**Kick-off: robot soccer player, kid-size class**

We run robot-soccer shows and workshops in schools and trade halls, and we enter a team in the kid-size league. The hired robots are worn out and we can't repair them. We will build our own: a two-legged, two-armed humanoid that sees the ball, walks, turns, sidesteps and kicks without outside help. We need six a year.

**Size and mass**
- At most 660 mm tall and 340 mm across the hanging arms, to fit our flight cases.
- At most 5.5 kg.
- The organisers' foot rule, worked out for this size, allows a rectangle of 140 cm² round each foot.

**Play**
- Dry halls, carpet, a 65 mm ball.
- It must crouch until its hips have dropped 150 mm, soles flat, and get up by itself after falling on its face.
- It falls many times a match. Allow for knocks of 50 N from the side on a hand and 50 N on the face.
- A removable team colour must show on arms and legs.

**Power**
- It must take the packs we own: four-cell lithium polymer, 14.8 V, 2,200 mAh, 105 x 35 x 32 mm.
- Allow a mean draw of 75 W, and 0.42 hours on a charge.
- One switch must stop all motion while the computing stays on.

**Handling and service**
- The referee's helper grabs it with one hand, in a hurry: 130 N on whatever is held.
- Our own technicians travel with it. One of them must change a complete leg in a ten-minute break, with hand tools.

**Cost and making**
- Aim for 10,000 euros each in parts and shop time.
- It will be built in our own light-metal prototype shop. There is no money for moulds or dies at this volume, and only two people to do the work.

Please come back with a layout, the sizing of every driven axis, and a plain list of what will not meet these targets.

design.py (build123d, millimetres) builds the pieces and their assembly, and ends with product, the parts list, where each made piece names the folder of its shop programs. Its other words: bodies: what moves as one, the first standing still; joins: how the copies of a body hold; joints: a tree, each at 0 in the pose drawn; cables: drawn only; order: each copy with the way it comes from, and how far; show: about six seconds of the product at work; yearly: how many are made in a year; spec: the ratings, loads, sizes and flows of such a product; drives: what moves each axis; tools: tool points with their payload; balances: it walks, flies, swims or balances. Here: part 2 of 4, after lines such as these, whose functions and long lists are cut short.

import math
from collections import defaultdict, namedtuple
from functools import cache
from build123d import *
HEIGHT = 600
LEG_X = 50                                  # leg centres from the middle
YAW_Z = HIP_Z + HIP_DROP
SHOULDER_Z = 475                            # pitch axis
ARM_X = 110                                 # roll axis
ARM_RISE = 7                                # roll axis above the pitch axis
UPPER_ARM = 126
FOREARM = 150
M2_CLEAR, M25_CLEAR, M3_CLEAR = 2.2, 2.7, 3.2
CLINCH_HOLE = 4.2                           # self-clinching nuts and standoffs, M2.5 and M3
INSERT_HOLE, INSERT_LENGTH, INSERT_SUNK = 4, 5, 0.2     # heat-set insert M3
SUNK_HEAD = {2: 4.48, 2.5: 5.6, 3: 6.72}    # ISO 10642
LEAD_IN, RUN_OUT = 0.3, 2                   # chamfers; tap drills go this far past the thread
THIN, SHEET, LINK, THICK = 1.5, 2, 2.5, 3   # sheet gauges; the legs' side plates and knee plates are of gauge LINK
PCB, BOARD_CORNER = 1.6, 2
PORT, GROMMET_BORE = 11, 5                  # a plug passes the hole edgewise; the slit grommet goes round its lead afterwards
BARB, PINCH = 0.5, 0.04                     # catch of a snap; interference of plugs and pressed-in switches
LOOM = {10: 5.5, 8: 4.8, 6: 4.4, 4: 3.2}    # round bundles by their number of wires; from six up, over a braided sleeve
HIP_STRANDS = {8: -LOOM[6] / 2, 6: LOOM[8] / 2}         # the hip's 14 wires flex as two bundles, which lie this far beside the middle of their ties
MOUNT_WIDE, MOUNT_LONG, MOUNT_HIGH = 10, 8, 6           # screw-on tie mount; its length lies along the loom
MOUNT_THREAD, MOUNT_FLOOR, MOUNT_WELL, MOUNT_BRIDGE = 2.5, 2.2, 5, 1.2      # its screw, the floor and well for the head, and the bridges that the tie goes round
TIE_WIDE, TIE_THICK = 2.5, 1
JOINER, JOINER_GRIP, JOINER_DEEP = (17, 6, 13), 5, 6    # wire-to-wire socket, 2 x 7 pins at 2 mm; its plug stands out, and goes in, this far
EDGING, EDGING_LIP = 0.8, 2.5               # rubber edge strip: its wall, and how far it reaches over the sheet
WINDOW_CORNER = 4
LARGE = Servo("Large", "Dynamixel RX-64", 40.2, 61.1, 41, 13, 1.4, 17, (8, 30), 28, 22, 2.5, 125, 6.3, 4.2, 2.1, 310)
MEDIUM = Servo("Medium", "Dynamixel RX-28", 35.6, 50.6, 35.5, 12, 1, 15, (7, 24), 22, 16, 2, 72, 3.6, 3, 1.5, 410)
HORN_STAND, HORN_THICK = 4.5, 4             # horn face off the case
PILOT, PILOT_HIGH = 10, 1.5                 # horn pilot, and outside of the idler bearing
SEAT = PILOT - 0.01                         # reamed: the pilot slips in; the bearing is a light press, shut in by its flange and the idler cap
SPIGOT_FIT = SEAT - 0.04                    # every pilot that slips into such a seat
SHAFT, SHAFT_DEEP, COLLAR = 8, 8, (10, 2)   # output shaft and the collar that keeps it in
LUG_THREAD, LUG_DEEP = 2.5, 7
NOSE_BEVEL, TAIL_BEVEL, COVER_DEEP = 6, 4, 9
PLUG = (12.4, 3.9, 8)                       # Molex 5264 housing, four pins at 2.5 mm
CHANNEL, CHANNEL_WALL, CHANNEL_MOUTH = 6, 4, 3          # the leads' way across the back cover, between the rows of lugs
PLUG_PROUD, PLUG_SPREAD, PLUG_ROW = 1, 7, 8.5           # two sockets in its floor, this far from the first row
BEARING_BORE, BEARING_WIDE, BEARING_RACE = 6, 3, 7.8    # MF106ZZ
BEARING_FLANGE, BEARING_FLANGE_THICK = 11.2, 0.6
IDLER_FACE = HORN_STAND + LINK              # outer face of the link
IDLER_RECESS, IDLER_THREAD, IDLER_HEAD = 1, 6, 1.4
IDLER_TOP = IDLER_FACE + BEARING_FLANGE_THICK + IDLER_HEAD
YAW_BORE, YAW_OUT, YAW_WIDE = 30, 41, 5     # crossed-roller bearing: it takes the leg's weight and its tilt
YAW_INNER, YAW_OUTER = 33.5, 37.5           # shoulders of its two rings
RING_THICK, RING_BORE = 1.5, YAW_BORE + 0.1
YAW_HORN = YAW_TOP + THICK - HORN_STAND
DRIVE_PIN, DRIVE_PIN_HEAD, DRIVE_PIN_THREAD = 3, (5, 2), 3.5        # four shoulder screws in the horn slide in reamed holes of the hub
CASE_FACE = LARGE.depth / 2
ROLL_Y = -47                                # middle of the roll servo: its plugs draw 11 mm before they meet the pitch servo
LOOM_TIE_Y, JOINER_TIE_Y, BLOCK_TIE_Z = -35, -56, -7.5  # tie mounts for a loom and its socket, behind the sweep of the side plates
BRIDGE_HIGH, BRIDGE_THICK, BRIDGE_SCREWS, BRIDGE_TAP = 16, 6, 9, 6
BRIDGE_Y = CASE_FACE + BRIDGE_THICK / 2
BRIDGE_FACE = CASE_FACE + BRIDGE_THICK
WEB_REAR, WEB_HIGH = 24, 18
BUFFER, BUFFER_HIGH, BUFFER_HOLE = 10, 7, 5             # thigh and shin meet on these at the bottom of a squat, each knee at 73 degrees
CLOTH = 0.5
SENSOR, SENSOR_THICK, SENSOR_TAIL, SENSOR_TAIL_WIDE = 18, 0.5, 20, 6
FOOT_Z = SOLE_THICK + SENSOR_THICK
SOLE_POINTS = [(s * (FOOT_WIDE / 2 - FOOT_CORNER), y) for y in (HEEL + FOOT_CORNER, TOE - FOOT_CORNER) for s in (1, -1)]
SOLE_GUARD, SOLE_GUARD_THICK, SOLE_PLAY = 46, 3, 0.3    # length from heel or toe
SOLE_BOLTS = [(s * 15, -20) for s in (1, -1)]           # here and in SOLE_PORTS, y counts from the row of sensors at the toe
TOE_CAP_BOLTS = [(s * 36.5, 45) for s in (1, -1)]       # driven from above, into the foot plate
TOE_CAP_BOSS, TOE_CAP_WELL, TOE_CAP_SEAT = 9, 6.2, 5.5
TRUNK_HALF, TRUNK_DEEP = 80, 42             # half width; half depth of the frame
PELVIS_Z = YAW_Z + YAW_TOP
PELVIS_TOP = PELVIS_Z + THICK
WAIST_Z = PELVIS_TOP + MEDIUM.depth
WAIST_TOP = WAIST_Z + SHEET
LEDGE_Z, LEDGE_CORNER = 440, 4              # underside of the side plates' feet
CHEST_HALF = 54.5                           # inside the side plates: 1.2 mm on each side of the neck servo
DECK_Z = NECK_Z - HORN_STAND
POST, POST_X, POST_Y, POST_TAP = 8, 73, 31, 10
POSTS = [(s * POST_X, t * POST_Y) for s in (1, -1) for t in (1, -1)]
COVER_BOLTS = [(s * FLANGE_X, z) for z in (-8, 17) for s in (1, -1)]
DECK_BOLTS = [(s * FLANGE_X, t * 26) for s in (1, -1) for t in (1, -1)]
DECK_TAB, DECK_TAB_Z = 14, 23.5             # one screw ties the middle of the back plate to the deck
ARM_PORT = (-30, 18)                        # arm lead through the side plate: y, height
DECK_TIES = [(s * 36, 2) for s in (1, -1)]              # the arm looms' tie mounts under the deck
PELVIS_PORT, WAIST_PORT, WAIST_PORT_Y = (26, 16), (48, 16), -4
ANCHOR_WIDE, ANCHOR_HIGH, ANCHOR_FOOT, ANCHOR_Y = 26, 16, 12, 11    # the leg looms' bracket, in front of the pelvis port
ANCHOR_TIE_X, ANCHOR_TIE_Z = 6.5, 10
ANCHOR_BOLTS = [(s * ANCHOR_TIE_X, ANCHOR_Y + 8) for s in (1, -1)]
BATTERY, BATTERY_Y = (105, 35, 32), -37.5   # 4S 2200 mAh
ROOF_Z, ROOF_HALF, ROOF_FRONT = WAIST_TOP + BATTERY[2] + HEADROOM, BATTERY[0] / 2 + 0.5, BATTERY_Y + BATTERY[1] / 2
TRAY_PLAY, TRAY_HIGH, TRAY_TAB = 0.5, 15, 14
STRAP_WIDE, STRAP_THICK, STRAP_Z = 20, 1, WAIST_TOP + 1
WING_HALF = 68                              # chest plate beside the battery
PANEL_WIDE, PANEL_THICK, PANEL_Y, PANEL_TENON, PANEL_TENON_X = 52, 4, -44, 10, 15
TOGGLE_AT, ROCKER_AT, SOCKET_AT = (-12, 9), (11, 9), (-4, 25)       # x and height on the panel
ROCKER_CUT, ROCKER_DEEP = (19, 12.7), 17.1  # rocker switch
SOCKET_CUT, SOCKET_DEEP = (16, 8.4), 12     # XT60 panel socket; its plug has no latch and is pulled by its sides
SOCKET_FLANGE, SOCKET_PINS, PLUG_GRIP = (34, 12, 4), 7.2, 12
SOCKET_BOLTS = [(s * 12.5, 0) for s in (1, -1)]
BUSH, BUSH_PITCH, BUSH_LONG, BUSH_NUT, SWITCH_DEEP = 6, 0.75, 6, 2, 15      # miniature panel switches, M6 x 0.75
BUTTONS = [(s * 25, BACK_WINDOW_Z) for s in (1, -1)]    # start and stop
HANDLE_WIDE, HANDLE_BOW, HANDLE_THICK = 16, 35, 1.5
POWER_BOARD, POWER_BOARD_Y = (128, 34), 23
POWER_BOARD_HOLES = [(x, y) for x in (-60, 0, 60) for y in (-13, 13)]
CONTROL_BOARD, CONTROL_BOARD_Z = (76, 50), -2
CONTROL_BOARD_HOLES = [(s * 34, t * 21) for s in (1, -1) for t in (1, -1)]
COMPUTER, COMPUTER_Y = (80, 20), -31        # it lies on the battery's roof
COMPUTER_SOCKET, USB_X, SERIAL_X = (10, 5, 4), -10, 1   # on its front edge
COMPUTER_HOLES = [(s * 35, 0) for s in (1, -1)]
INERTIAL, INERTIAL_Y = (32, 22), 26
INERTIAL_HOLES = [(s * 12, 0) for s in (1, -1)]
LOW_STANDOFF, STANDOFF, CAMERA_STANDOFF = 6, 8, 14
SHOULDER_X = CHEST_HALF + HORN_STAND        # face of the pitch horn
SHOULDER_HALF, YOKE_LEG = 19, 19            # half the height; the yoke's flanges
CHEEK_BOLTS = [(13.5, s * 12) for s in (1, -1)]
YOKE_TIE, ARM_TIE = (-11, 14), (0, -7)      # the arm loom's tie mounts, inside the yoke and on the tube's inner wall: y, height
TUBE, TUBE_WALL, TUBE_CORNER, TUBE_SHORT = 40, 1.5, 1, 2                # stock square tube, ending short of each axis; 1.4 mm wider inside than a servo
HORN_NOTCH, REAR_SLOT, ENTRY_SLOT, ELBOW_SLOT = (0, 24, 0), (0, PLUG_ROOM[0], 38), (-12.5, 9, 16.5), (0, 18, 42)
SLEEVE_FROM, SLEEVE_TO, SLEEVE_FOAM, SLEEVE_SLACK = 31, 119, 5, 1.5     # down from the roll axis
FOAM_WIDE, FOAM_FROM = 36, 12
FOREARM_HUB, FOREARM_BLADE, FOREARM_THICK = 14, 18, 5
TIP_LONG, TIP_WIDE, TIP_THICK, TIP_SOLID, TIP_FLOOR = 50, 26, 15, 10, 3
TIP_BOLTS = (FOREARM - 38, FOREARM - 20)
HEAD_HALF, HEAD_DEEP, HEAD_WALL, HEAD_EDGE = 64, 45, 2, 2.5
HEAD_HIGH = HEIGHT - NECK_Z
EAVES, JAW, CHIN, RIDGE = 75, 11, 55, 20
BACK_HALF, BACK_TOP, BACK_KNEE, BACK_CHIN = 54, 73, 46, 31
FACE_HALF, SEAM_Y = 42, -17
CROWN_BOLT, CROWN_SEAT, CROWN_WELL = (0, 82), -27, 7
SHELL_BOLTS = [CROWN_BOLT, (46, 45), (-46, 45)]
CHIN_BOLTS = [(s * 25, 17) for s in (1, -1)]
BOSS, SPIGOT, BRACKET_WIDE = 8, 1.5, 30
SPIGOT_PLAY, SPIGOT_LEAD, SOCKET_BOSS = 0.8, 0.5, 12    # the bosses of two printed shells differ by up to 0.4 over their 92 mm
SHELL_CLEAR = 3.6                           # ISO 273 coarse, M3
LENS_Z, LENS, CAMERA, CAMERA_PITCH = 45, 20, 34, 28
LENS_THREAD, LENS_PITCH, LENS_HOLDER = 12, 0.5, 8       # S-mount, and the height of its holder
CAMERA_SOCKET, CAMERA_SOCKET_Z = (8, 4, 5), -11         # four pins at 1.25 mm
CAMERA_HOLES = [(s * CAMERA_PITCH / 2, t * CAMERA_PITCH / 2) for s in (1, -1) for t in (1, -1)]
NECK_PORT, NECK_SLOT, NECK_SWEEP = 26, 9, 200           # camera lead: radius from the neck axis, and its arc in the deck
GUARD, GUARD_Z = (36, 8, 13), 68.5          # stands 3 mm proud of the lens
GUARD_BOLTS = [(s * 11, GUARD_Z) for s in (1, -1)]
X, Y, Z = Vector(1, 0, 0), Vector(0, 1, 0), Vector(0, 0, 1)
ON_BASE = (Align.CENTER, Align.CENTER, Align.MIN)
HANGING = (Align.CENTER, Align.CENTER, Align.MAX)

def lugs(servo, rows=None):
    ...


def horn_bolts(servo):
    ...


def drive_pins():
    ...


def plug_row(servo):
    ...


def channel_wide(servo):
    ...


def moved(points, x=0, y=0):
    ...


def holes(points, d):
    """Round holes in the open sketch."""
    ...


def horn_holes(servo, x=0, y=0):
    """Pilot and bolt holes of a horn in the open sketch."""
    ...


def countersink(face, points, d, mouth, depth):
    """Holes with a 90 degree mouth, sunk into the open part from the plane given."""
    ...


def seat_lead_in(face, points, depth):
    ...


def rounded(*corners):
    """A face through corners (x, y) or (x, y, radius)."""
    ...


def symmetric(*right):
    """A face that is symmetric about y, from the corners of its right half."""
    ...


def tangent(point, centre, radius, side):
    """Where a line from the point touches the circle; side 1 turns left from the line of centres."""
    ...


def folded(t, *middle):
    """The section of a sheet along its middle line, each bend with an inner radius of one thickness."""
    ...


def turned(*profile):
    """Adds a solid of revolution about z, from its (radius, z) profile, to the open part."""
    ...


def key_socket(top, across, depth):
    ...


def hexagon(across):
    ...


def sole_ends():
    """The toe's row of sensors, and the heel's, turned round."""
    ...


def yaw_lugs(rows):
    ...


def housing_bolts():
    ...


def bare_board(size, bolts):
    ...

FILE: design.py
@cache
def make_shoulder_cheek():
    """Holds the arm by its roll horn or idler. Its seat leads in from both faces, so it serves in all four places."""
    reach, tip = ARM_X - SHOULDER_X, SHOULDER_HALF - ARM_RISE
    axis, heel = (reach, ARM_RISE), (reach - 18, -SHOULDER_HALF)
    with BuildPart() as cheek:
        with BuildSketch():
            add(rounded((2 * THICK, SHOULDER_HALF, 1), (2 * THICK, -SHOULDER_HALF, 1), (*heel, 10), tangent(heel, axis, tip, 1), (reach, SHOULDER_HALF)))
            with Locations(axis):
                Circle(tip)
            horn_holes(MEDIUM, *axis)
            holes(CHEEK_BOLTS, M3_CLEAR)
        extrude(amount=LINK)
        for face in (Plane((*axis, LINK)), Plane((*axis, 0), z_dir=-Z)):
            seat_lead_in(face, [(0, 0)], LINK)
    return cheek.part


def end_slots(end, *slots):
    """Slots in the open sketch, from the arm's axis at y = end."""
    for middle, wide, deep in slots:
        with Locations((middle, end)):
            if deep:
                SlotCenterToCenter(2 * deep, wide, rotation=90)
            else:
                Circle(wide / 2)


@cache
def make_upper_arm():
    """A square tube: the roll servo in its top, the elbow servo across it in its bottom. z = 0 is the roll axis.
    The leads lie in its slots, along the servos' backs; the side walls are alike, so that it serves both arms."""
    with BuildPart() as arm:
        with BuildSketch(Plane.XY.offset(-TUBE_SHORT)):
            RectangleRounded(TUBE, TUBE, TUBE_CORNER)
            Rectangle(TUBE - 2 * TUBE_WALL, TUBE - 2 * TUBE_WALL, mode=Mode.SUBTRACT)
        extrude(amount=2 * TUBE_SHORT - UPPER_ARM)
        with BuildSketch(Plane.XZ):
            end_slots(0, HORN_NOTCH)
            with Locations(*lugs(MEDIUM)):
                Circle(M25_CLEAR / 2)
        extrude(amount=-TUBE, mode=Mode.SUBTRACT)
        with BuildSketch(Plane.XZ):
            end_slots(0, REAR_SLOT)
        extrude(amount=TUBE, mode=Mode.SUBTRACT)
        with BuildSketch(Plane.YZ):
            end_slots(0, ENTRY_SLOT)
            end_slots(-UPPER_ARM, HORN_NOTCH, ELBOW_SLOT)
            with Locations(*[(y, -UPPER_ARM - z) for y, z in lugs(MEDIUM)]):
                Circle(M25_CLEAR / 2)
            with Locations(ARM_TIE):
                Circle(MOUNT_THREAD / 2)                                                # M2.5
        extrude(amount=TUBE, both=True, mode=Mode.SUBTRACT)
    return arm.part


@cache
def make_forearm():
    """One blade on the elbow horn, tapped M3 for its tip."""
    half, shank, end = FOREARM_BLADE / 2, TIP_LONG - FOREARM + 4, TIP_SOLID - FOREARM
    with BuildPart() as blade:
        with BuildSketch():
            add(symmetric(tangent((half, shank), (0, 0), FOREARM_HUB, 1), (half, shank), (half, end, 3)))
            Circle(FOREARM_HUB)
            horn_holes(MEDIUM)
            holes([(0, -y) for y in TIP_BOLTS], 3)
        extrude(amount=FOREARM_THICK)
    return blade.part


@cache
def make_hand_tip():
    """The bumper that the robot pushes on to get up, in the frame of its forearm."""
    mouth, top = TIP_LONG - FOREARM, (FOREARM_THICK + TIP_THICK) / 2
    with BuildPart() as tip:
        with BuildSketch(Plane.XY.offset(FOREARM_THICK / 2)):
            add(symmetric((TIP_WIDE / 2, mouth), (TIP_WIDE / 2, -FOREARM, TIP_WIDE / 2 - 1)))
        extrude(amount=TIP_THICK / 2, both=True)
        fillet(tip.edges().filter_by(lambda e: e.center().Y < mouth - 1 and abs(e.center().Z - FOREARM_THICK / 2) > 1), 4)
        chamfer(tip.faces().sort_by(Axis.Y)[-1].edges(), 1.5)
        with Locations((0, mouth, FOREARM_THICK)):
            Box(FOREARM_BLADE + 0.4, TIP_LONG - TIP_SOLID + 0.5, FOREARM_THICK + 0.3, align=(Align.CENTER, Align.MAX, Align.MAX), mode=Mode.SUBTRACT)
        with Locations(*[(0, -y, top) for y in TIP_BOLTS]):
            CounterBoreHole(M3_CLEAR / 2, 3.1, top - FOREARM_THICK - TIP_FLOOR, top)
    return tip.part


def foam_strip(start):
    with BuildPart() as foam:
        with BuildSketch():
            with Locations((0, -(start + SLEEVE_TO) / 2)):
                RectangleRounded(FOAM_WIDE, SLEEVE_TO - start, 2)
        extrude(amount=SLEEVE_FOAM)
    return foam.part


@cache
def make_arm_foam():
    """Front and back of the upper arm."""
    return foam_strip(SLEEVE_FROM)


@cache
def make_shoulder_foam():
    """Outside of the upper arm; it stands up out of the sleeve."""
    return foam_strip(FOAM_FROM)


@cache
def make_arm_sleeve():
    """Team colour, wrapped round tube and foam and closed on the inner side, which has no foam so that the forearm passes."""
    outer, inner = TUBE / 2 + SLEEVE_FOAM, TUBE / 2 + SLEEVE_SLACK
    with BuildPart() as sleeve:
        with BuildSketch(Plane.XY.offset(-SLEEVE_FROM)):
            with Locations(((outer - inner) / 2, 0)):
                RectangleRounded(outer + inner + 2 * CLOTH, 2 * (outer + CLOTH), SLEEVE_FOAM + CLOTH)
                RectangleRounded(outer + inner, 2 * outer, SLEEVE_FOAM, mode=Mode.SUBTRACT)
            with Locations((-inner, 0)):
                Rectangle(4 * CLOTH, 0.2, mode=Mode.SUBTRACT)
        extrude(amount=SLEEVE_FROM - SLEEVE_TO)
        with BuildSketch(Plane.YZ):
            with Locations((0, -UPPER_ARM)):
                Circle(FOREARM_HUB + 1)
        extrude(amount=-TUBE, mode=Mode.SUBTRACT)
    return sleeve.part


# ================================================================ head
@cache
def head_body(wall=0):
    """The gabled, chamfered box of the head, or the room inside that wall."""
    views = (
        (Plane.XZ, symmetric((0, HEAD_HIGH), (HEAD_HALF, EAVES), (HEAD_HALF, JAW), (CHIN, 0))),
        (Plane.XY, symmetric((FACE_HALF, HEAD_DEEP), (HEAD_HALF + 1, RIDGE - 3), (HEAD_HALF + 1, -RIDGE), (BACK_HALF, -HEAD_DEEP))),
        (Plane.YZ, rounded((HEAD_DEEP + 1, -1), (HEAD_DEEP + 1, BACK_TOP), (RIDGE, HEAD_HIGH + 1), (-RIDGE, HEAD_HIGH + 1), (-HEAD_DEEP - 3, BACK_TOP - 2), (-HEAD_DEEP - 3, -1))))
    with BuildPart() as body:
        for k, (plane, outline) in enumerate(views):
            with BuildSketch(plane):
                add(outline)
                offset(amount=-wall, kind=Kind.INTERSECTION)
            extrude(amount=HEIGHT, both=True, mode=Mode.INTERSECT if k else Mode.ADD)
        for s in (1, -1):
            knee, chin, jaw = Vector(s * BACK_HALF, -HEAD_DEEP, BACK_KNEE), Vector(s * BACK_CHIN, -HEAD_DEEP, 0), Vector(s * HEAD_HALF, -RIDGE, JAW + 6)
            split(bisect_by=Plane(knee, z_dir=s * (chin - knee).cross(jaw - knee)).offset(-wall), keep=Keep.BOTTOM)
        if not wall:
            fillet(body.edges(), HEAD_EDGE)
    return body.part


def head_shell(way, boss, rim):
    """Adds the front (way 1) or rear shell to the open part, with its bosses, which end at y = rim."""
    with BuildPart(mode=Mode.PRIVATE) as bosses:
        with BuildSketch(Plane.XZ.offset(-rim)):
            with Locations(*SHELL_BOLTS):
                Circle(boss / 2)
        extrude(amount=2 * HEAD_DEEP, dir=way * Y)
        with BuildSketch(Plane.XZ.offset(-SEAM_Y)):
            for x, z in SHELL_BOLTS:
                with Locations((x, z)):
                    Rectangle(RIDGE, HEAD_WALL, rotation=90 - 90 * math.copysign(1, x) if x else 90, align=(Align.MIN, Align.CENTER))
        extrude(amount=2 * HEAD_DEEP, dir=way * Y)
        add(head_body(HEAD_WALL / 2), mode=Mode.INTERSECT)
    add(head_body())
    add(head_body(HEAD_WALL), mode=Mode.SUBTRACT)
    split(bisect_by=Plane((0, SEAM_Y, 0), z_dir=way * Y))
    add(bosses.part)
    with Locations((0, 0, -1)):
        Box(BRACKET_WIDE + 0.6, 2 * (HEAD_DEEP - HEAD_WALL), HEAD_WALL + 1, align=ON_BASE, mode=Mode.SUBTRACT)
    with Locations(Plane.XZ), Locations(*CHIN_BOLTS):
        Hole(M3_CLEAR / 2)


@cache
def make_front_head_shell():
    with BuildPart() as shell:
        head_shell(1, BOSS, SEAM_Y - SPIGOT)
        chamfer(shell.edges().filter_by(GeomType.CIRCLE).group_by(Axis.Y)[0], SPIGOT_LEAD)
        with Locations(Plane.XZ.offset(SPIGOT - SEAM_Y)), Locations(*SHELL_BOLTS):
            Hole(INSERT_HOLE / 2, INSERT_LENGTH + 2)
        with Locations(Plane((0, HEAD_DEEP, LENS_Z), z_dir=Y)):
            CounterSinkHole(LENS / 2 + 0.5, LENS / 2 + 1.5, 2 * HEAD_WALL, 90)
        with Locations(Plane.XZ.offset(-HEAD_DEEP)), Locations(*GUARD_BOLTS):
            Hole(M3_CLEAR / 2, 2 * HEAD_WALL)
    return shell.part


@cache
def make_rear_head_shell():
    with BuildPart() as shell:
        head_shell(-1, SOCKET_BOSS, SEAM_Y)
        with Locations(Plane((0, SEAM_Y, 0), x_dir=X, z_dir=Y)), Locations(*[(x, -z) for x, z in SHELL_BOLTS]):
            CounterBoreHole(SHELL_CLEAR / 2, (BOSS + SPIGOT_PLAY) / 2, SPIGOT, HEAD_DEEP)
        with Locations(Plane.XZ.offset(HEAD_DEEP)), Locations(CROWN_BOLT):
            Hole(CROWN_WELL / 2, HEAD_DEEP + CROWN_SEAT)
        countersink(Plane.XZ.offset(-CROWN_SEAT), [CROWN_BOLT], M3_CLEAR, CROWN_WELL, SEAM_Y - CROWN_SEAT)
    return shell.part


@cache
def make_head_bracket():
    """Sits on the neck horn. The shells screw to its uprights, and the front one carries the camera."""
    face, half, stub = HEAD_DEEP - HEAD_WALL, BRACKET_WIDE / 2, 11
    ear, ear_top, top = CHIN_BOLTS[0][0] + 6, CHIN_BOLTS[0][1] + 6, LENS_Z + CAMERA / 2 + 3
    leg = face - SHEET / 2
    with BuildPart() as bracket:
        extrude(Plane.YZ * folded(SHEET, (leg, stub), (leg, SHEET / 2), (-leg, SHEET / 2), (-leg, stub)), half, both=True)
        with BuildSketch(Plane.XZ.offset(face)):
            add(symmetric((ear, stub, 3), (ear, ear_top, 3)))
            holes(CHIN_BOLTS, CLINCH_HOLE)
        extrude(amount=-SHEET)
        with BuildSketch(Plane.XZ.offset(-face)):
            add(symmetric((ear, stub, 3), (ear, ear_top, 3), (CAMERA / 2 + 3, ear_top + 10, 3), (CAMERA / 2 + 3, top, 5)))
            holes(CHIN_BOLTS + moved(CAMERA_HOLES, y=LENS_Z), CLINCH_HOLE)
            holes([(0, LENS_Z)], LENS + 1)
        extrude(amount=SHEET)
        with BuildSketch():
            Circle(SEAT / 2)
            with Locations(*horn_bolts(MEDIUM)):
                Circle(M2_CLEAR / 2)
            with Locations((0, NECK_PORT)):
                Circle(PORT / 2)
        extrude(amount=SHEET, mode=Mode.SUBTRACT)
    return bracket.part


@cache
def make_lens_guard():
    """Keeps the floor and other robots off the lens."""
    with BuildPart() as guard:
        with BuildSketch():
            RectangleRounded(*GUARD[:2], 3.5)
        extrude(amount=GUARD[2])
        fillet(guard.edges().group_by(Axis.Z)[-1], 3)
        with Locations(Plane((0, 0, 0), x_dir=X, z_dir=-Z)), Locations(*moved(GUARD_BOLTS, y=-GUARD_Z)):
            Hole(INSERT_HOLE / 2, INSERT_LENGTH + 2)
    return guard.part


# ================================================================ bought units
def tail(servo):
    return servo.length - servo.nose


def socket_place(servo, side):
    """One of the two bus sockets, in the floor of the back cover's channel."""
    return Plane((side * PLUG_SPREAD, -plug_row(servo), CHANNEL - servo.depth / 2), x_dir=X, z_dir=-Z).location * Pos(0, 0, PLUG_PROUD)


@cache
def make_servo_case(servo):
    half, face = servo.width / 2, servo.depth / 2
    outline = symmetric((half - NOSE_BEVEL, servo.nose), (half, servo.nose - NOSE_BEVEL), (half, TAIL_BEVEL - tail(servo)), (half - TAIL_BEVEL, -tail(servo)))
    with BuildPart() as case:
        extrude(outline, face, both=True)
        chamfer(case.edges().filter_by(Axis.Z, reverse=True), servo.edge)
        with BuildSketch(*[Plane.XY.offset(s * (face - COVER_DEEP)) for s in (1, -1)]):    # seams of the two covers
            add(outline)
            offset(amount=-0.3, kind=Kind.INTERSECTION, mode=Mode.SUBTRACT)
        extrude(amount=0.2, both=True, mode=Mode.SUBTRACT)
        with Locations((0, 0, face), (0, 0, LUG_DEEP - face)), Locations(*lugs(servo)):
            Cylinder(LUG_THREAD / 2, LUG_DEEP, align=HANGING, mode=Mode.SUBTRACT)
        with Locations((0, 0, face)):
            Hole(SHAFT / 2 + 0.02, SHAFT_DEEP)
        with Locations((0, 0, face - SHAFT_DEEP + COLLAR[1] / 2)):
            Cylinder(COLLAR[0] / 2 + 0.1, COLLAR[1] + 0.06, mode=Mode.SUBTRACT)
        with Locations(Plane((0, 0, -face), z_dir=-Z)):
            CounterBoreHole(3 / 2, PILOT / 2, PILOT_HIGH, PILOT_HIGH + IDLER_THREAD)
        channel = symmetric((half - CHANNEL_MOUTH, CHANNEL - face), (half, CHANNEL + CHANNEL_MOUTH - face), (half, -face))
        extrude(Plane.XZ.offset(sum(servo.lug_rows) / 2) * channel, channel_wide(servo) / 2, both=True, mode=Mode.SUBTRACT)
        with Locations(*[socket_place(servo, s) for s in (1, -1)]):
            add(make_bus_plug(PINCH), mode=Mode.SUBTRACT)
    return case.part


@cache
def make_servo_horn(servo):
    face = servo.depth / 2 + HORN_STAND
    back, root, pilot, rim = face - HORN_THICK, servo.depth / 2 - SHAFT_DEEP, SPIGOT_FIT / 2, servo.horn / 2
    with BuildPart() as horn:
        turned((0, root), (COLLAR[0] / 2, root), (COLLAR[0] / 2, root + COLLAR[1]), (SHAFT / 2, root + COLLAR[1]), (SHAFT / 2, back),
               (rim, back), (rim, face - LEAD_IN), (rim - LEAD_IN, face), (pilot, face), (pilot, face + PILOT_HIGH - LEAD_IN), (pilot - LEAD_IN, face + PILOT_HIGH), (0, face + PILOT_HIGH))
        with Locations((0, 0, face)), Locations(*horn_bolts(servo)):
            Hole(servo.horn_thread / 2, HORN_THICK)
        key_socket(face + PILOT_HIGH, 2.5, 2)
    return horn.part


@cache
def make_bus_plug(less=0):
    """Two bevelled corners key the plug; z = 0 is where its wires leave."""
    half, side = (PLUG[0] - less) / 2, (PLUG[1] - less) / 2
    with BuildPart() as plug:
        extrude(symmetric((half - 1, side), (half, side - 1), (half, -side)), PLUG[2], dir=-Z)
    return plug.part


@cache
def make_bearing_outer_ring():
    """MF106ZZ; z = 0 is the underside of its flange."""
    bore, low = BEARING_RACE / 2 + 0.02, BEARING_FLANGE_THICK - BEARING_WIDE
    with BuildPart() as ring:
        turned((bore, low), (PILOT / 2, low), (PILOT / 2, 0), (BEARING_FLANGE / 2, 0), (BEARING_FLANGE / 2, BEARING_FLANGE_THICK),
               (bore + 0.4, BEARING_FLANGE_THICK), (bore + 0.4, 0.3), (bore, 0.3))
    return ring.part


@cache
def make_bearing_inner_ring():
    with BuildPart() as ring:
        with Locations((0, 0, BEARING_FLANGE_THICK)):
            Cylinder(BEARING_RACE / 2, BEARING_WIDE, align=HANGING)
        Hole(BEARING_BORE / 2)
    return ring.part


@cache
def make_yaw_outer_ring():
    """With the crossed rollers and their cage."""
    bore, shoulder = YAW_INNER / 2 + 0.02, YAW_OUTER / 2
    with BuildPart() as ring:
        turned((shoulder, 0), (YAW_OUT / 2, 0), (YAW_OUT / 2, YAW_WIDE), (shoulder, YAW_WIDE), (shoulder, YAW_WIDE - 0.3), (bore, YAW_WIDE - 0.3), (bore, 0.3), (shoulder, 0.3))
    return ring.part


@cache
def make_battery():
    with BuildPart() as pack:
        Box(*BATTERY, align=ON_BASE)
        fillet(pack.edges(), 2)
    return pack.part


@cache
def make_battery_strap():
    """Pulled tight over the pack, round the waist spacers and over the chest plate."""
    wing, tray = (WING_HALF, TRUNK_DEEP + SHEET), (BATTERY[0] / 2 + TRAY_PLAY + THIN, BATTERY_Y - BATTERY[1] / 2)
    side = POST_X + POST / 2
    with BuildPart() as strap:
        with BuildSketch():
            add(symmetric(wing, tangent(wing, (POST_X, POST_Y), POST / 2, -1), (side, POST_Y), (side, -POST_Y), tangent(tray, (POST_X, -POST_Y), POST / 2, 1), tray))
            with Locations(*POSTS):
                Circle(POST / 2)
            held = face()
            offset(amount=STRAP_THICK)
            add(held, mode=Mode.SUBTRACT)
        extrude(amount=STRAP_WIDE)
    return strap.part


@cache
def make_battery_socket():
    """XT60, with a nut in each ear; z = 0 is the panel's outer face."""
    with BuildPart() as socket:
        with BuildSketch():
            RectangleRounded(*SOCKET_FLANGE[:2], 4)
            holes(SOCKET_BOLTS, LUG_THREAD)
        extrude(amount=SOCKET_FLANGE[2])
        Box(*SOCKET_CUT, SOCKET_DEEP - 4, align=HANGING)
        with GridLocations(SOCKET_PINS, 0, 2, 1):
            Cylinder(2.1, SOCKET_DEEP, align=HANGING)
        with Locations((0, 0, SOCKET_FLANGE[2])):
            add(make_battery_plug(PINCH), mode=Mode.SUBTRACT)
    return socket.part


@cache
def make_battery_plug(less=0):
    """XT60 with its sheath; z = 0 is the socket's mouth. One bevelled end keys it."""
    with BuildPart() as plug:
        for x, y, length in ((SOCKET_CUT[0] / 2, SOCKET_CUT[1] / 2, PLUG_GRIP), ((13.6 - less) / 2, (6 - less) / 2, -7.5)):
            extrude(rounded((x, y), (2 - x, y), (-x, y - 2), (-x, 2 - y), (2 - x, -y), (x, -y)), length)
    return plug.part


@cache
def make_rocker_switch():
    with BuildPart() as switch:
        Box(*ROCKER_CUT, 11, align=HANGING)
        Box(7.8, 4.8, ROCKER_DEEP, align=HANGING)
        Box(21, 15, 2, align=ON_BASE)
        extrude(Plane.XZ * rounded((-8.3, 2), (8.3, 2), (8.3, 5.1), (0, 3.1), (-8.3, 3.1)), 5, both=True)
    return switch.part


@cache
def make_toggle_switch():
    with BuildPart() as switch:
        turned((0, 0), (BUSH / 2, 0), (BUSH / 2, BUSH_LONG), (1.35, BUSH_LONG), (1.65, 14.5), (0.8, 15.7), (0, 15.7))
        Box(13, 8, 10, align=HANGING)
        Box(10, 0.8, SWITCH_DEEP, align=HANGING)
    return switch.part


@cache
def make_push_button():
    with BuildPart() as button:
        turned((0, -10), (4.75, -10), (4.75, 0), (BUSH / 2, 0), (BUSH / 2, BUSH_LONG), (2, BUSH_LONG), (2, 10), (0, 10))
        Box(6, 0.6, SWITCH_DEEP, align=HANGING)
    return button.part


@cache
def make_switch_nut():
    with BuildPart() as nut:
        extrude(hexagon(8), BUSH_NUT)
        Hole(BUSH / 2)
    return nut.part


def module(size, bolts, *parts):
    """A bought board with its larger parts, each as (x, y, length, width, height)."""
    with BuildPart() as board:
        add(bare_board(size, bolts))
        for x, y, *box in parts:
            with Locations((x, y, PCB)):
                Box(*box, align=ON_BASE)
    return board.part


@cache
def make_computer():
    edge = (COMPUTER[1] - COMPUTER_SOCKET[1]) / 2
    return module(COMPUTER, COMPUTER_HOLES, (20, 0, 24, 18, 5), (-24, 0, 14, 14, 2), *((x, edge, *COMPUTER_SOCKET) for x in (USB_X, SERIAL_X)))


@cache
def make_inertial_module():
    return module(INERTIAL, INERTIAL_HOLES, (-3, 4, 5, 5, 1.5), (4, 4, 4, 4, 1), (0, -7, 12, 5, 6))


@cache
def make_camera():
    """z = 0 is the front of its board. The holder has the M12 x 0.5 lens thread."""
    with BuildPart() as camera:
        with Locations((0, 0, -PCB)):
            add(bare_board((CAMERA, CAMERA), CAMERA_HOLES))
            with Locations((0, CAMERA_SOCKET_Z, 0)):
                Box(*CAMERA_SOCKET, align=HANGING)
        Box(16, 16, LENS_HOLDER, align=ON_BASE)
        with Locations((0, 0, LENS_HOLDER)):
            Hole(LENS_THREAD / 2, 7)
    return camera.part


@cache
def make_fisheye_lens():
    with BuildPart() as lens:
        turned((0, 3), (LENS_THREAD / 2, 3), (LENS_THREAD / 2, 10), (7.5, 10), (7.5, 14), (LENS / 2, 16), (LENS / 2, 22), (LENS / 2 - 1, 23), (0, 23))
        with BuildSketch(Plane.XZ):
            with BuildLine():
                Polyline((0, 26), (0, 23), (8, 23))
                TangentArc((0, 26), (8, 23), tangent=(1, 0))
            make_face()
        revolve(axis=Axis.Z)
    return lens.part


@cache
def make_force_sensor():
    with BuildPart() as sensor:
        with BuildSketch():
            Circle(SENSOR / 2)
            Rectangle(SENSOR_TAIL_WIDE, SENSOR_TAIL, align=(Align.CENTER, Align.MIN))
        extrude(amount=SENSOR_THICK)
    return sensor.part


@cache
def make_knee_buffer():
    """z = 0 is the face of its panel."""
    neck = BUFFER_HOLE / 2
    with BuildPart() as buffer:
        turned((0, -THIN - 2), (neck - 0.7, -THIN - 2), (neck + BARB, -THIN), (neck, -THIN), (neck, 0), (BUFFER / 2, 0), (BUFFER / 2, BUFFER_HIGH, 4), (0, BUFFER_HIGH))
    return buffer.part


@cache
def make_grommet():
    """For a panel of 2 mm that stands on z = 0."""
    bore, neck, lip = GROMMET_BORE / 2, PORT / 2, PORT / 2 + 1
    with BuildPart() as grommet:
        turned((bore, -1, 0.4), (lip, -1, 0.6), (lip, 0), (neck, 0), (neck, SHEET), (lip, SHEET), (lip, SHEET + 1, 0.6), (bore, SHEET + 1, 0.4))
    return grommet.part


@cache
def make_tie_mount():
    """The loom lies on it along y; the tie passes under its two bridges, over the screw's head."""
    with BuildPart() as mount:
        with BuildSketch():
            RectangleRounded(MOUNT_WIDE, MOUNT_LONG, 1.5)
        extrude(amount=MOUNT_HIGH)
        with Locations((0, 0, MOUNT_HIGH)):
            CounterBoreHole(M25_CLEAR / 2, MOUNT_WELL / 2, MOUNT_HIGH - MOUNT_FLOOR)
        with Locations((0, 0, MOUNT_HIGH - MOUNT_BRIDGE)):
            Box(MOUNT_WIDE, TIE_WIDE + 0.3, TIE_THICK + 0.1, align=HANGING, mode=Mode.SUBTRACT)
    return mount.part


@cache
def make_cable_tie(wires=None):
    """In the frame of its mount, pulled tight round a loom of so many wires, or else round a loom's socket."""
    under, corner = (MOUNT_WIDE / 2, MOUNT_HIGH - MOUNT_BRIDGE), (MOUNT_WIDE / 2, MOUNT_HIGH)
    with BuildPart() as tie:
        with BuildSketch(Plane.XZ):
            if wires:
                radius = LOOM[wires] / 2
                add(symmetric(under, corner, tangent(corner, (0, MOUNT_HIGH + radius), radius, 1)))
                with Locations((0, MOUNT_HIGH + radius)):
                    Circle(radius)
            else:
                add(symmetric(under, (JOINER[0] / 2, MOUNT_HIGH), (JOINER[0] / 2, MOUNT_HIGH + JOINER[1])))
            held = face()
            offset(amount=TIE_THICK)
            add(held, mode=Mode.SUBTRACT)
        extrude(amount=TIE_WIDE / 2, both=True)
    return tie.part


@cache
def make_hip_tie():
    """In the frame of its mount, pulled tight round both strands of a hip loom."""
    half, under = MOUNT_WIDE / 2, MOUNT_HIGH - MOUNT_BRIDGE
    (thick, big), (thin, small) = strands = [(Vector(aside, MOUNT_HIGH + LOOM[wires] / 2), LOOM[wires] / 2) for wires, aside in HIP_STRANDS.items()]
    up = Y.rotate(Axis.Z, -math.degrees(math.asin((big - small) / (thin - thick).length) + math.atan2(big - small, thin.X - thick.X)))
    with BuildPart() as tie:
        with BuildSketch(Plane.XZ):
            add(rounded((-half, under), (half, under), (half, MOUNT_HIGH), tangent((half, MOUNT_HIGH), thin, small, 1),
                        *((at.X, at.Y) for at in (thin + up * small, thick + up * big)), tangent((-half, MOUNT_HIGH), thick, big, -1), (-half, MOUNT_HIGH)))
            for centre, radius in strands:
                with Locations(centre):
                    Circle(radius)
            held = face()
            offset(amount=TIE_THICK)
            add(held, mode=Mode.SUBTRACT)
        extrude(amount=TIE_WIDE / 2, both=True)
    return tie.part

@cache
def make_loom_plug(less=0):
    """Two bevelled corners key it; z = 0 is the socket's mouth."""
    half, side = (JOINER[0] - less) / 2 - 0.8, (JOINER[1] - less) / 2 - 0.8
    with BuildPart() as plug:
        Box(*JOINER[:2], JOINER_GRIP, align=ON_BASE)
        extrude(symmetric((half - 1, side), (half, side - 1), (half, -side)), JOINER_DEEP, dir=-Z)
    return plug.part


@cache
def make_loom_socket():
    with BuildPart() as socket:
        Box(*JOINER, align=HANGING)
        add(make_loom_plug(PINCH), mode=Mode.SUBTRACT)
    return socket.part


@cache
def make_port_edging(port, t):
    """Edge strip round a window in a sheet that stands on z = 0."""
    def outline(grow):
        return RectangleRounded(port[0] + 2 * grow, port[1] + 2 * grow, WINDOW_CORNER + grow, mode=Mode.PRIVATE)

    with BuildPart() as strip:
        with BuildSketch(Plane.XY.offset(-EDGING)):
            add(outline(EDGING_LIP))
            add(outline(-EDGING), mode=Mode.SUBTRACT)
        extrude(amount=t + 2 * EDGING)
        fillet([edge for lip in strip.faces().filter_by(Plane.XY) for edge in lip.inner_wires()[0].edges()], EDGING)
        with BuildSketch():
            add(outline(2 * EDGING_LIP))
            add(outline(0), mode=Mode.SUBTRACT)
        extrude(amount=t, mode=Mode.SUBTRACT)
    return strip.part


@cache
def make_ledge_edging():
    """Edge strip round the foot of a trunk side plate, where the arm's loop passes; z = 0 is the foot's underside."""
    def outline(grow):
        root, x, y = CHEST_HALF + 2 * SHEET, TRUNK_HALF + grow, TRUNK_DEEP - 2 * SHEET + grow
        return rounded((root, -y), (x, -y, LEDGE_CORNER + grow), (x, y, LEDGE_CORNER + grow), (root, y))

    with BuildPart() as strip:
        extrude(Pos(0, 0, -EDGING) * outline(EDGING), SHEET + 2 * EDGING)
        fillet([edge for edge in strip.edges().filter_by(Axis.Z, reverse=True) if edge.center().X > CHEST_HALF + 3 * SHEET], EDGING)
        extrude(outline(0), SHEET, mode=Mode.SUBTRACT)
        extrude(outline(-EDGING_LIP), 2 * SHEET, both=True, mode=Mode.SUBTRACT)
    return strip.part


# ================================================================ fasteners
@cache
def make_button_screw(d, length):
    head, high, key = {2.5: (4.7, 1.4, 1.5), 3: (5.7, 1.65, 2)}[d]
    with BuildPart() as screw:
        turned((0, -length), (d / 2, -length), (d / 2, 0), (head / 2, 0), (head / 2, 0.2), (0.45 * head, 0.45 * high), (0.25 * head, high), (0, high))
        key_socket(high, key, 0.7 * high)
    return screw.part


@cache
def make_cap_screw(d, length):
    head, key = {2: (3.8, 1.5), 3: (5.5, 2.5)}[d]
    with BuildPart() as screw:
        Cylinder(d / 2, length, align=HANGING)
        Cylinder(head / 2, d, align=ON_BASE)
        key_socket(d, key, d / 2)
    return screw.part


@cache
def make_sunk_screw(d, length):
    head = SUNK_HEAD[d] / 2
    with BuildPart() as screw:
        turned((0, -length), (d / 2, -length), (d / 2, d / 2 - head), (head, 0), (0, 0))
        key_socket(0, {2: 1.3, 2.5: 1.5, 3: 2}[d], min(1.1, 0.4 * d))
    return screw.part


@cache
def make_drive_pin():
    """A shoulder screw; z = 0 is the shoulder, which is drawn onto the horn."""
    thread, shank, (head, high) = MEDIUM.horn_thread / 2, (DRIVE_PIN - 0.03) / 2, DRIVE_PIN_HEAD
    with BuildPart() as pin:
        turned((0, -DRIVE_PIN_THREAD), (thread, -DRIVE_PIN_THREAD), (thread, 0), (shank, 0), (shank, YAW_HORN), (head / 2, YAW_HORN), (head / 2, YAW_HORN + high), (0, YAW_HORN + high))
        key_socket(YAW_HORN + high, 2, 1.2)
    return pin.part


@cache
def make_clinch_nut():
    with BuildPart() as nut:
        turned((1.5, -0.9), (CLINCH_HOLE / 2, -0.9), (CLINCH_HOLE / 2, 0), (3.15, 0), (3.15, 1.5), (1.5, 1.5))
    return nut.part


@cache
def make_bush(bore, outside, length, hanging=False):
    """A standoff, insert, washer or lock ring."""
    with BuildPart() as bush:
        Cylinder(outside / 2, length, align=HANGING if hanging else ON_BASE)
        Hole(bore / 2)
    return bush.part


# ================================================================ assembly, in its order
PLACES, BODIES = defaultdict(list), defaultdict(list)
JOINS, JOINTS, DRIVES, TOOLS, CABLES, GROUPS, STEPS = [], [], [], [], [], [], []
CASES = {}                                  # by joint: the servo's kind, place, body and case
SIDES = {1: "right", -1: "left"}
TIES = {14: "Hip tie", 10: "Thigh tie", 8: "Knee tie", 6: "Slim tie"}       # by the wires that they hold


def frame(origin, z, y=None):
    """A place with its z, and its y, along the directions given."""
    return (Plane(origin, x_dir=y.cross(z), z_dir=z) if y else Plane(origin, z_dir=z)).location


def point(place, *at):
    return [round(v, 3) for v in (place * Pos(*at)).position]


def heading(place, way):
    return [round(v, 5) for v in (place * Pos(way)).position - place.position]


def copy(piece, body, place):
    PLACES[piece].append(place)
    BODIES[body].append(name := f"{piece}-{len(PLACES[piece])}")
    return name


def fit(steps, piece, body, *places, way=Z, travel=40, join=None, **how):
    """One step of assembly: copies of a piece come along their own direction way. join: (copy, kind)."""
    names = [copy(piece, body, place) for place in places]
    steps.append({"put": names, **(how or {"from": heading(places[0], way), "travel": travel})})
    JOINS.extend([name, *join] for name in names if join)
    return names[0]


def screws(steps, piece, body, face, points, z):
    """Screws at points of a face, their heads bearing at its height z. All take medium threadlocker, but none that bear on ABS, which it cracks."""
    fit(steps, piece, body, *[face * Pos(x, y, z) for x, y in points], travel=45 if piece in ("Spacer screw", "Shell screw") else 16)


def clinch(steps, piece, body, plate, face, points, z):
    """Clinch nuts go in from the side that they stand on, standoffs from the other."""
    fit(steps, piece, body, *[face * Pos(x, y, z) for x, y in points], way=Z if piece == "Clinch nut" else -Z, travel=5 if piece == "Clinch nut" else 16, join=(plate, "press"))


def group(name):
    GROUPS.append({"group": name, "steps": []})
    return GROUPS[-1]["steps"]


def bring(steps, name, *moves):
    """Puts a group in; moves lead from its place outward."""
    built = next(g for g in GROUPS if g["group"] == name)
    STEPS.append(built)
    steps.append({"put": ["@" + name], "path": [list(move) for move in moves]})


def servo(steps, kind, place, case_on, horn_on, joint, axis, limits, way=-Z, travel=40, plugs=(), turn=0):
    """A servo with its joint and its drive, and any plugs that go in before it is mounted. joint: (name, body that it stands on, body that it moves)."""
    name, on, moves = joint
    pair = [copy(f"{kind.size} servo case", case_on, place), copy(f"{kind.size} servo horn", horn_on, place * Rot(0, 0, turn))]
    CASES[name] = kind, place, case_on, pair[0]
    if plugs:
        loose = group(f"{name} servo")
        loose.append({"put": pair})
        plug_in(loose, name, plugs)
        bring(steps, f"{name} servo", Vector(heading(place, way)) * travel)
    else:
        steps.append({"put": pair, "from": heading(place, way), "travel": travel})
    JOINTS.append({"name": name, "type": "hinge", "on": on, "moves": moves, "at": point(place, 0, 0, 0), "axis": list(axis), "range": list(limits)})
    # Peak is the stall torque; a fifth of it is what the maker advises for steady work
    DRIVES.append({"joint": name, "by": pair, "rated": round(kind.stall / 5, 2), "peak": kind.stall, "speed": kind.speed, "brake": False})


def plug_in(steps, joint, sockets=(1, -1), *moves):
    """Bus plugs into a servo: straight, or by these moves, which lead from the socket outward."""
    kind, place, body, case = CASES[joint]
    how = {"path": [list(move) for move in moves]} if moves else {}
    fit(steps, "Bus plug", body, *[place * socket_place(kind, s) for s in sockets], travel=14, join=(case, "press"), **how)        # a friction lock holds it


def tie_mount(steps, body, place, screw="Mount screw"):
    """place is on the sheet, with y along the loom. Gives what a tie needs."""
    mount = fit(steps, "Tie mount", body, place, travel=10)
    screws(steps, screw, body, place, [(0, 0)], MOUNT_FLOOR)
    return body, place, mount


def tie(steps, piece, body, place, mount, turn=0):
    return fit(steps, piece, body, place * Rot(0, 0, turn), join=(mount, "tie"), in_place="tied")


def joiner(steps, body, block, way):
    """On the block plate toward way: the socket of the block's own leads, tied to its mount, and a second mount for the loom that plugs into it."""
    plate = block * frame(way * (CASE_FACE + SHEET) + BLOCK_TIE_Z * Z, way, Y)
    held, anchor = (tie_mount(steps, body, plate * Pos(0, y, 0)) for y in (JOINER_TIE_Y, LOOM_TIE_Y))
    mouth = plate * frame((0, JOINER_TIE_Y + JOINER[2] / 2, MOUNT_HIGH + JOINER[1] / 2), Y, Z)
    socket = fit(steps, "Loom socket", body, mouth, way=Y, travel=10)
    JOINS.append([tie(steps, "Socket tie", *held), socket, "tie"])
    return mouth, socket, anchor


def connect(steps, wires, mouth, socket, anchor, turn=0):
    """A loom is plugged into its block, and tied right behind the plug."""
    path = [heading(mouth, move) for move in ((JOINER_DEEP + 1) * Z, 14 * Y, -60 * Z)]
    fit(steps, "Loom plug", anchor[0], mouth, path=path, join=(socket, "press"))        # a latch holds it
    tie(steps, TIES[wires], *anchor, turn)


def horn_screws(steps, kind, body, place, t):
    # All eight. The servo is first driven to the link's angle, with the horn's index mark checked against the case's
    screws(steps, "Lug screw" if kind is LARGE else "Horn screw", body, place, horn_bolts(kind), kind.depth / 2 + HORN_STAND + t)


def idler_bearing(steps, place, case_on, link_on, link):
    """Pressed into the loose link, on an anvil. Here and below, place is on the servo's back or the bridge, with z outward."""
    seat = place * Pos(0, 0, IDLER_FACE)
    rings = [copy("Bearing outer ring", link_on, seat), copy("Bearing inner ring", case_on, seat)]
    steps.append({"put": rings, "from": heading(place, Z), "travel": 10})
    JOINS.append([rings[0], link, "press"])


def idler_cap(steps, place, case_on, screw="Long idler screw"):
    fit(steps, "Idler cap", case_on, place, travel=14)
    fit(steps, screw, case_on, place * Pos(0, 0, IDLER_TOP), travel=18)


def idler_plate(steps, piece, link_on, place, *idlers):
    """Collars on the servos' backs, then the plate with its bearings. idlers: (place, body of the servo's case)."""
    loose = group(f"{link_on} idler plate")
    plate = fit(loose, piece, link_on, place)
    for at, case_on in idlers:
        idler_bearing(loose, at, case_on, link_on, plate)
        fit(steps, "Idler collar", case_on, at, travel=8)
    bring(steps, f"{link_on} idler plate", Vector(heading(idlers[0][0], Z)) * 15)


def back(place):
    return place * Rot(0, 180, 0)


def build_trunk():
    """All but the chest and back plates. Gives the arm looms' anchors under the deck."""
    t, floor = "trunk", Location()
    below = frame((0, 0, PELVIS_Z), -Z, Y)
    pelvis = fit(STEPS, "Pelvis plate", t, Pos(0, 0, PELVIS_Z))
    clinch(STEPS, "Standoff", t, pelvis, floor, moved(INERTIAL_HOLES, y=INERTIAL_Y), PELVIS_Z)
    for s, side in SIDES.items():
        fork, yaw = f"{side} hip fork", Pos(s * LEG_X, 0, YAW_Z)
        steps, seat = group(f"{side} yaw bearing"), yaw * Pos(0, 0, RING_THICK)
        housing = fit(steps, "Yaw housing", t, yaw)
        rings = [copy("Yaw bearing outer ring", t, seat), copy("Yaw bearing inner ring", fork, seat)]
        steps.append({"put": rings, "from": list(Z), "travel": 10})
        JOINS.append([rings[0], housing, "press"])
        fit(steps, "Yaw hub", fork, yaw, travel=12)
        bring(STEPS, f"{side} yaw bearing", -10 * Z)
    screws(STEPS, "Sunk lug screw", t, floor, housing_bolts(), PELVIS_TOP)
    for s, side in SIDES.items():
        place = frame((s * LEG_X, 0, PELVIS_TOP + MEDIUM.depth / 2), -Z, Y)
        servo(STEPS, MEDIUM, place, t, f"{side} hip fork", (f"{side} hip yaw", t, f"{side} hip fork"), -s * Z, (-45, 45))
        screws(STEPS, "Drive pin", f"{side} hip fork", frame((s * LEG_X, 0, YAW_Z + YAW_HORN), -Z, Y), drive_pins(), 0)
    screws(STEPS, "Long lug screw", t, below, yaw_lugs(MEDIUM.lug_rows[1:]), 0)
    fit(STEPS, "Pelvis post", t, *[Pos(x, y, PELVIS_TOP) for x, y in POSTS])
    screws(STEPS, "Sunk frame screw", t, below, POSTS, 0)
    fit(STEPS, "Pelvis edging", t, Pos(0, 0, PELVIS_Z), travel=6, join=(pelvis, "snap"))
    steps = group("loom anchor")
    fit(steps, "Loom bracket", t, Pos(0, 0, PELVIS_TOP))
    anchors = [tie_mount(steps, t, frame((s * ANCHOR_TIE_X, ANCHOR_Y, PELVIS_TOP + ANCHOR_TIE_Z), -Y, Z)) for s in SIDES]
    bring(STEPS, "loom anchor", 40 * Z)
    screws(STEPS, "Board screw", t, floor, ANCHOR_BOLTS, PELVIS_TOP + SHEET)
    for s, anchor in zip(SIDES, anchors):   # the two hip looms are laid in now, with both their ends free
        tie(STEPS, TIES[14], *anchor, 90 - 90 * s)
    inertial = Pos(0, INERTIAL_Y, PELVIS_Z + STANDOFF)
    fit(STEPS, "Inertial module", t, inertial)
    screws(STEPS, "Board screw", t, inertial, INERTIAL_HOLES, PCB)

    steps, face = group("switches"), frame((0, PANEL_Y, PELVIS_TOP), -Y, Z)
    panel = fit(steps, "Switch panel", t, face * Pos(0, 0, -PANEL_THICK))
    fit(steps, "Main switch", t, face * Pos(*TOGGLE_AT, -SHEET), way=-Z, travel=20)
    screws(steps, "Switch nut", t, face, [TOGGLE_AT], 0)
    fit(steps, "Servo switch", t, face * Pos(*ROCKER_AT), travel=20, join=(panel, "press"))        # its side springs snap behind the panel
    fit(steps, "Battery socket", t, face * Pos(*SOCKET_AT), travel=20)
    screws(steps, "Long lug screw", t, back(face * Pos(*SOCKET_AT)), SOCKET_BOLTS, PANEL_THICK)
    bring(STEPS, "switches", 40 * Z)

    steps = group("waist")
    deck = fit(steps, "Waist deck", t, Pos(0, 0, WAIST_Z))
    clinch(steps, "Low standoff", t, deck, floor, moved(POWER_BOARD_HOLES, y=POWER_BOARD_Y), WAIST_Z)
    fit(steps, "Waist edging", t, Pos(0, WAIST_PORT_Y, WAIST_Z), travel=6, join=(deck, "snap"))
    board = Pos(0, POWER_BOARD_Y, WAIST_Z + LOW_STANDOFF)
    fit(steps, "Power board", t, board)
    screws(steps, "Board screw", t, board, POWER_BOARD_HOLES, PCB)
    bring(STEPS, "waist", 40 * Z)
    fit(STEPS, "Battery tray", t, Pos(0, 0, WAIST_TOP))
    top_lugs = yaw_lugs(MEDIUM.lug_rows[:1])
    screws(STEPS, "Long lug screw", t, floor, [p for p in top_lugs if abs(p[0]) < LEG_X], WAIST_TOP + THIN)
    screws(STEPS, "Lug screw", t, floor, [p for p in top_lugs if abs(p[0]) > LEG_X], WAIST_TOP)
    for s, side in SIDES.items():
        plug_in(STEPS, f"{side} hip yaw", [-s])
    fit(STEPS, "Waist spacer", t, *[Pos(x, y, WAIST_TOP) for x, y in POSTS])

    for s, side in SIDES.items():
        steps = group(f"{side} side")
        place = Pos(0, 0, SHOULDER_Z) * Rot(0, 0, 90 - 90 * s)
        plate = fit(steps, "Trunk side plate", t, place)
        clinch(steps, "Clinch nut", t, plate, frame((0, 0, DECK_Z - SHEET), -Z, X.cross(-Z)), [p for p in DECK_BOLTS if p[0] * s < 0], 0)
        for end in (1, -1):
            clinch(steps, "Clinch nut", t, plate, frame((0, end * (TRUNK_DEEP - SHEET), SHOULDER_Z), -end * Y, Z), [p for p in COVER_BOLTS if p[0] * s * end > 0], 0)
        fit(steps, "Ledge edging", t, place * Pos(0, 0, LEDGE_Z - SHOULDER_Z), way=X, travel=25, join=(plate, "glue"))
        place = frame((s * (CHEST_HALF - MEDIUM.depth / 2), 0, SHOULDER_Z), s * X, Z)
        servo(steps, MEDIUM, place, t, f"{side} shoulder", (f"{side} shoulder pitch", t, f"{side} shoulder"), X, (-150, 150))
        screws(steps, "Lug screw", t, place, lugs(MEDIUM), MEDIUM.depth / 2 + SHEET)
        bring(STEPS, f"{side} side", 40 * Z)
    screws(STEPS, "Spacer screw", t, floor, POSTS, LEDGE_Z + SHEET)

    steps = group("neck")
    fit(steps, "Shoulder deck", t, Pos(0, 0, DECK_Z))
    anchors = [tie_mount(steps, t, frame((x, y, DECK_Z), -Z, Y)) for x, y in DECK_TIES]
    place = Pos(0, 0, DECK_Z - MEDIUM.depth / 2)
    servo(steps, MEDIUM, place, t, "head", ("neck yaw", t, "head"), Z, (-90, 90), plugs=[1])
    screws(steps, "Lug screw", t, place, lugs(MEDIUM), MEDIUM.depth / 2 + SHEET)
    bring(STEPS, "neck", 50 * Z)
    screws(STEPS, "Frame screw", t, floor, DECK_BOLTS, DECK_Z + SHEET)
    return anchors


def bumpers(face, plate):
    # They stick on by hook and loop, so that they pull off their screws
    fit(STEPS, "Trunk bumper", "trunk", *[face * Pos(x, z, SHEET) * Rot(0, 0, 180) for x, z in COVER_BOLTS[2:]], travel=10, join=(plate, "glue"))


def close_trunk(anchors):
    """The arm looms come in through their ports and are tied and plugged; then the chest and back plates go on."""
    t, floor = "trunk", Location()
    for k, ((s, side), anchor) in enumerate(zip(SIDES.items(), anchors), 1):
        fit(STEPS, "Grommet", t, frame((s * CHEST_HALF, ARM_PORT[0], SHOULDER_Z + ARM_PORT[1]), s * X), travel=6, join=(f"Trunk side plate-{k}", "snap"))
        tie(STEPS, TIES[6], *anchor)
        plug_in(STEPS, f"{side} shoulder pitch")

    steps, face = group("chest"), frame((0, TRUNK_DEEP, SHOULDER_Z), Y, Z)
    plate = fit(steps, "Chest plate", t, face)
    clinch(steps, "Standoff", t, plate, back(face), moved(CONTROL_BOARD_HOLES, y=CONTROL_BOARD_Z), -SHEET)
    board = back(face) * Pos(0, CONTROL_BOARD_Z, STANDOFF - SHEET)
    fit(steps, "Controller board", t, board)
    screws(steps, "Board screw", t, board, CONTROL_BOARD_HOLES, PCB)
    bring(STEPS, "chest", 40 * Y)
    screws(STEPS, "Frame screw", t, face, COVER_BOLTS, SHEET)
    bumpers(face, plate)

    steps, face = group("back"), frame((0, -TRUNK_DEEP, SHOULDER_Z), -Y, Z)
    plate = fit(steps, "Back plate", t, face)
    clinch(steps, "Low standoff", t, plate, floor, moved(COMPUTER_HOLES, y=COMPUTER_Y), ROOF_Z)
    board = Pos(0, COMPUTER_Y, ROOF_Z + LOW_STANDOFF)
    fit(steps, "Computer", t, board)
    screws(steps, "Board screw", t, board, COMPUTER_HOLES, PCB)
    fit(steps, "Battery pad", t, Pos(0, 0, ROOF_Z), way=-Z, travel=10, join=(plate, "glue"))
    fit(steps, "Push button", t, *[face * Pos(x, z, 0) for x, z in BUTTONS], way=-Z, travel=15)
    screws(steps, "Switch nut", t, face, BUTTONS, SHEET)
    bring(STEPS, "back", -40 * Y)
    screws(STEPS, "Frame screw", t, face, COVER_BOLTS[2:], SHEET)
    screws(STEPS, "Tab screw", t, face, [(0, DECK_TAB_Z)], SHEET)
    fit(STEPS, "Lifting handle", t, face * Pos(0, COVER_BOLTS[0][1], SHEET))
    screws(STEPS, "Washer", t, face, COVER_BOLTS[:2], SHEET + HANDLE_THICK)
    screws(STEPS, "Long frame screw", t, face, COVER_BOLTS[:2], SHEET + HANDLE_THICK + 0.5)
    bumpers(face, plate)


def build_block(name, place, s, body, roll, pitch, pitch_on, roll_on, *ways):
    """A hip or ankle block: the pitch servo with its horn outward, and the roll servo behind it. Its own leads go in last, and end in sockets on the plates toward ways.
    Gives the two servos' places, and those sockets."""
    steps = group(name)
    outward = Vector(heading(place, X)).X * s * X
    pitch_at, roll_at = place * frame((0, 0, 0), outward, Z), place * frame((0, ROLL_Y, 0), -Y, Z)
    servo(steps, LARGE, pitch_at, body, pitch_on, *pitch)
    for piece, way in (("Right block plate", X), ("Left block plate", -X)):
        fit(steps, piece, body, place, way=way)
        screws(steps, "Lug screw", body, place * frame((0, 0, 0), way, Z), lugs(LARGE), CASE_FACE + SHEET)
    servo(steps, LARGE, roll_at, body, roll_on, *roll, way=Y, travel=70)
    screws(steps, "Lug screw", body, roll_at, lugs(LARGE), CASE_FACE + SHEET)
    fit(steps, "Idler bridge", body, place * frame((0, BRIDGE_FACE, 0), Y, Z))
    for way in (X, -X):
        screws(steps, "Lug screw", body, place * frame((0, BRIDGE_Y, 0), way, Z), [(0, z * BRIDGE_SCREWS / 2) for z in (1, -1)], CASE_FACE + SHEET)
    plug_in(steps, pitch[0][0])
    plug_in(steps, roll[0][0], (1, -1), (PLUG[2] + 1) * Y, -s * 50 * X)
    return pitch_at, roll_at, *(joiner(steps, body, place, way * outward) for way in ways)


def build_link(link, place, joint, knee, block, pitch_at):
    """A thigh or shin: built on its knee servo, and closed round the pitch servo of its block. Gives its outer and inner anchor."""
    steps = group(link)
    servo(steps, LARGE, place, link, knee, joint, -X, (-30, 80))
    fit(steps, "Leg side plate", link, place)
    bring(steps, block, Vector(heading(place, -Z)) * 60)
    horn_screws(steps, LARGE, link, pitch_at, LINK)
    idler = back(pitch_at) * Pos(0, 0, CASE_FACE)
    idler_plate(steps, "Leg side plate", link, back(place), (idler, block))
    rearward = (place if heading(place, X)[1] < 0 else back(place)) * Pos(0, -LARGE.lug_rows[1], 0)
    web = fit(steps, "Leg cross web", link, rearward, way=X, travel=55)
    fit(steps, "Knee buffer", link, rearward * frame((WEB_REAR + THIN, 0, 0), X), travel=6, join=(web, "snap"))
    for face in (place, back(place)):
        screws(steps, "Long lug screw", link, face, lugs(LARGE)[:2], CASE_FACE + LINK)
        screws(steps, "Long lug screw", link, face, lugs(LARGE)[2:], CASE_FACE + LINK + THIN)
    idler_cap(steps, idler, block)
    return [tie_mount(steps, link, face * Pos(0, -LARGE.lug_rows[1], CASE_FACE + LINK + THIN), "Lug screw") for face in (place, back(place))]


def build_sole(steps, foot, sole, plate):
    """The sensors with their pads, and the guards over them. They are plugged into the open board; the toe cap goes on last."""
    for end in sole_ends():
        for x, _ in SOLE_POINTS[:2]:
            sensor = fit(steps, "Force sensor", foot, sole * end * Pos(x, 0, -SENSOR_THICK) * Rot(0, 0, 180), way=-Z, travel=10, join=(plate, "glue"))
            fit(steps, "Sole pad", foot, sole * end * Pos(x, 0, -FOOT_Z), way=-Z, travel=10, join=(sensor, "glue"))
        fit(steps, "Sole guard", foot, sole * end, way=-Z, travel=10)
        screws(steps, "Guard screw", foot, back(sole * end), SOLE_BOLTS, SOLE_GUARD_THICK)
    fit(steps, "Toe cap", foot, sole * Pos(0, 0, THICK))
    fit(steps, "Long frame screw", foot, *[sole * Pos(x, y, THICK + TOE_CAP_SEAT) for x, y in TOE_CAP_BOLTS], travel=30)


def build_pad(body, fork, place):
    # Stick-on hook and loop holds the foam, so that it pulls off the horn's screws
    foam = fit(STEPS, "Leg pad foam", body, place, join=(fork, "glue"))
    fit(STEPS, "Leg pad cover", body, place, join=(foam, "glue"))
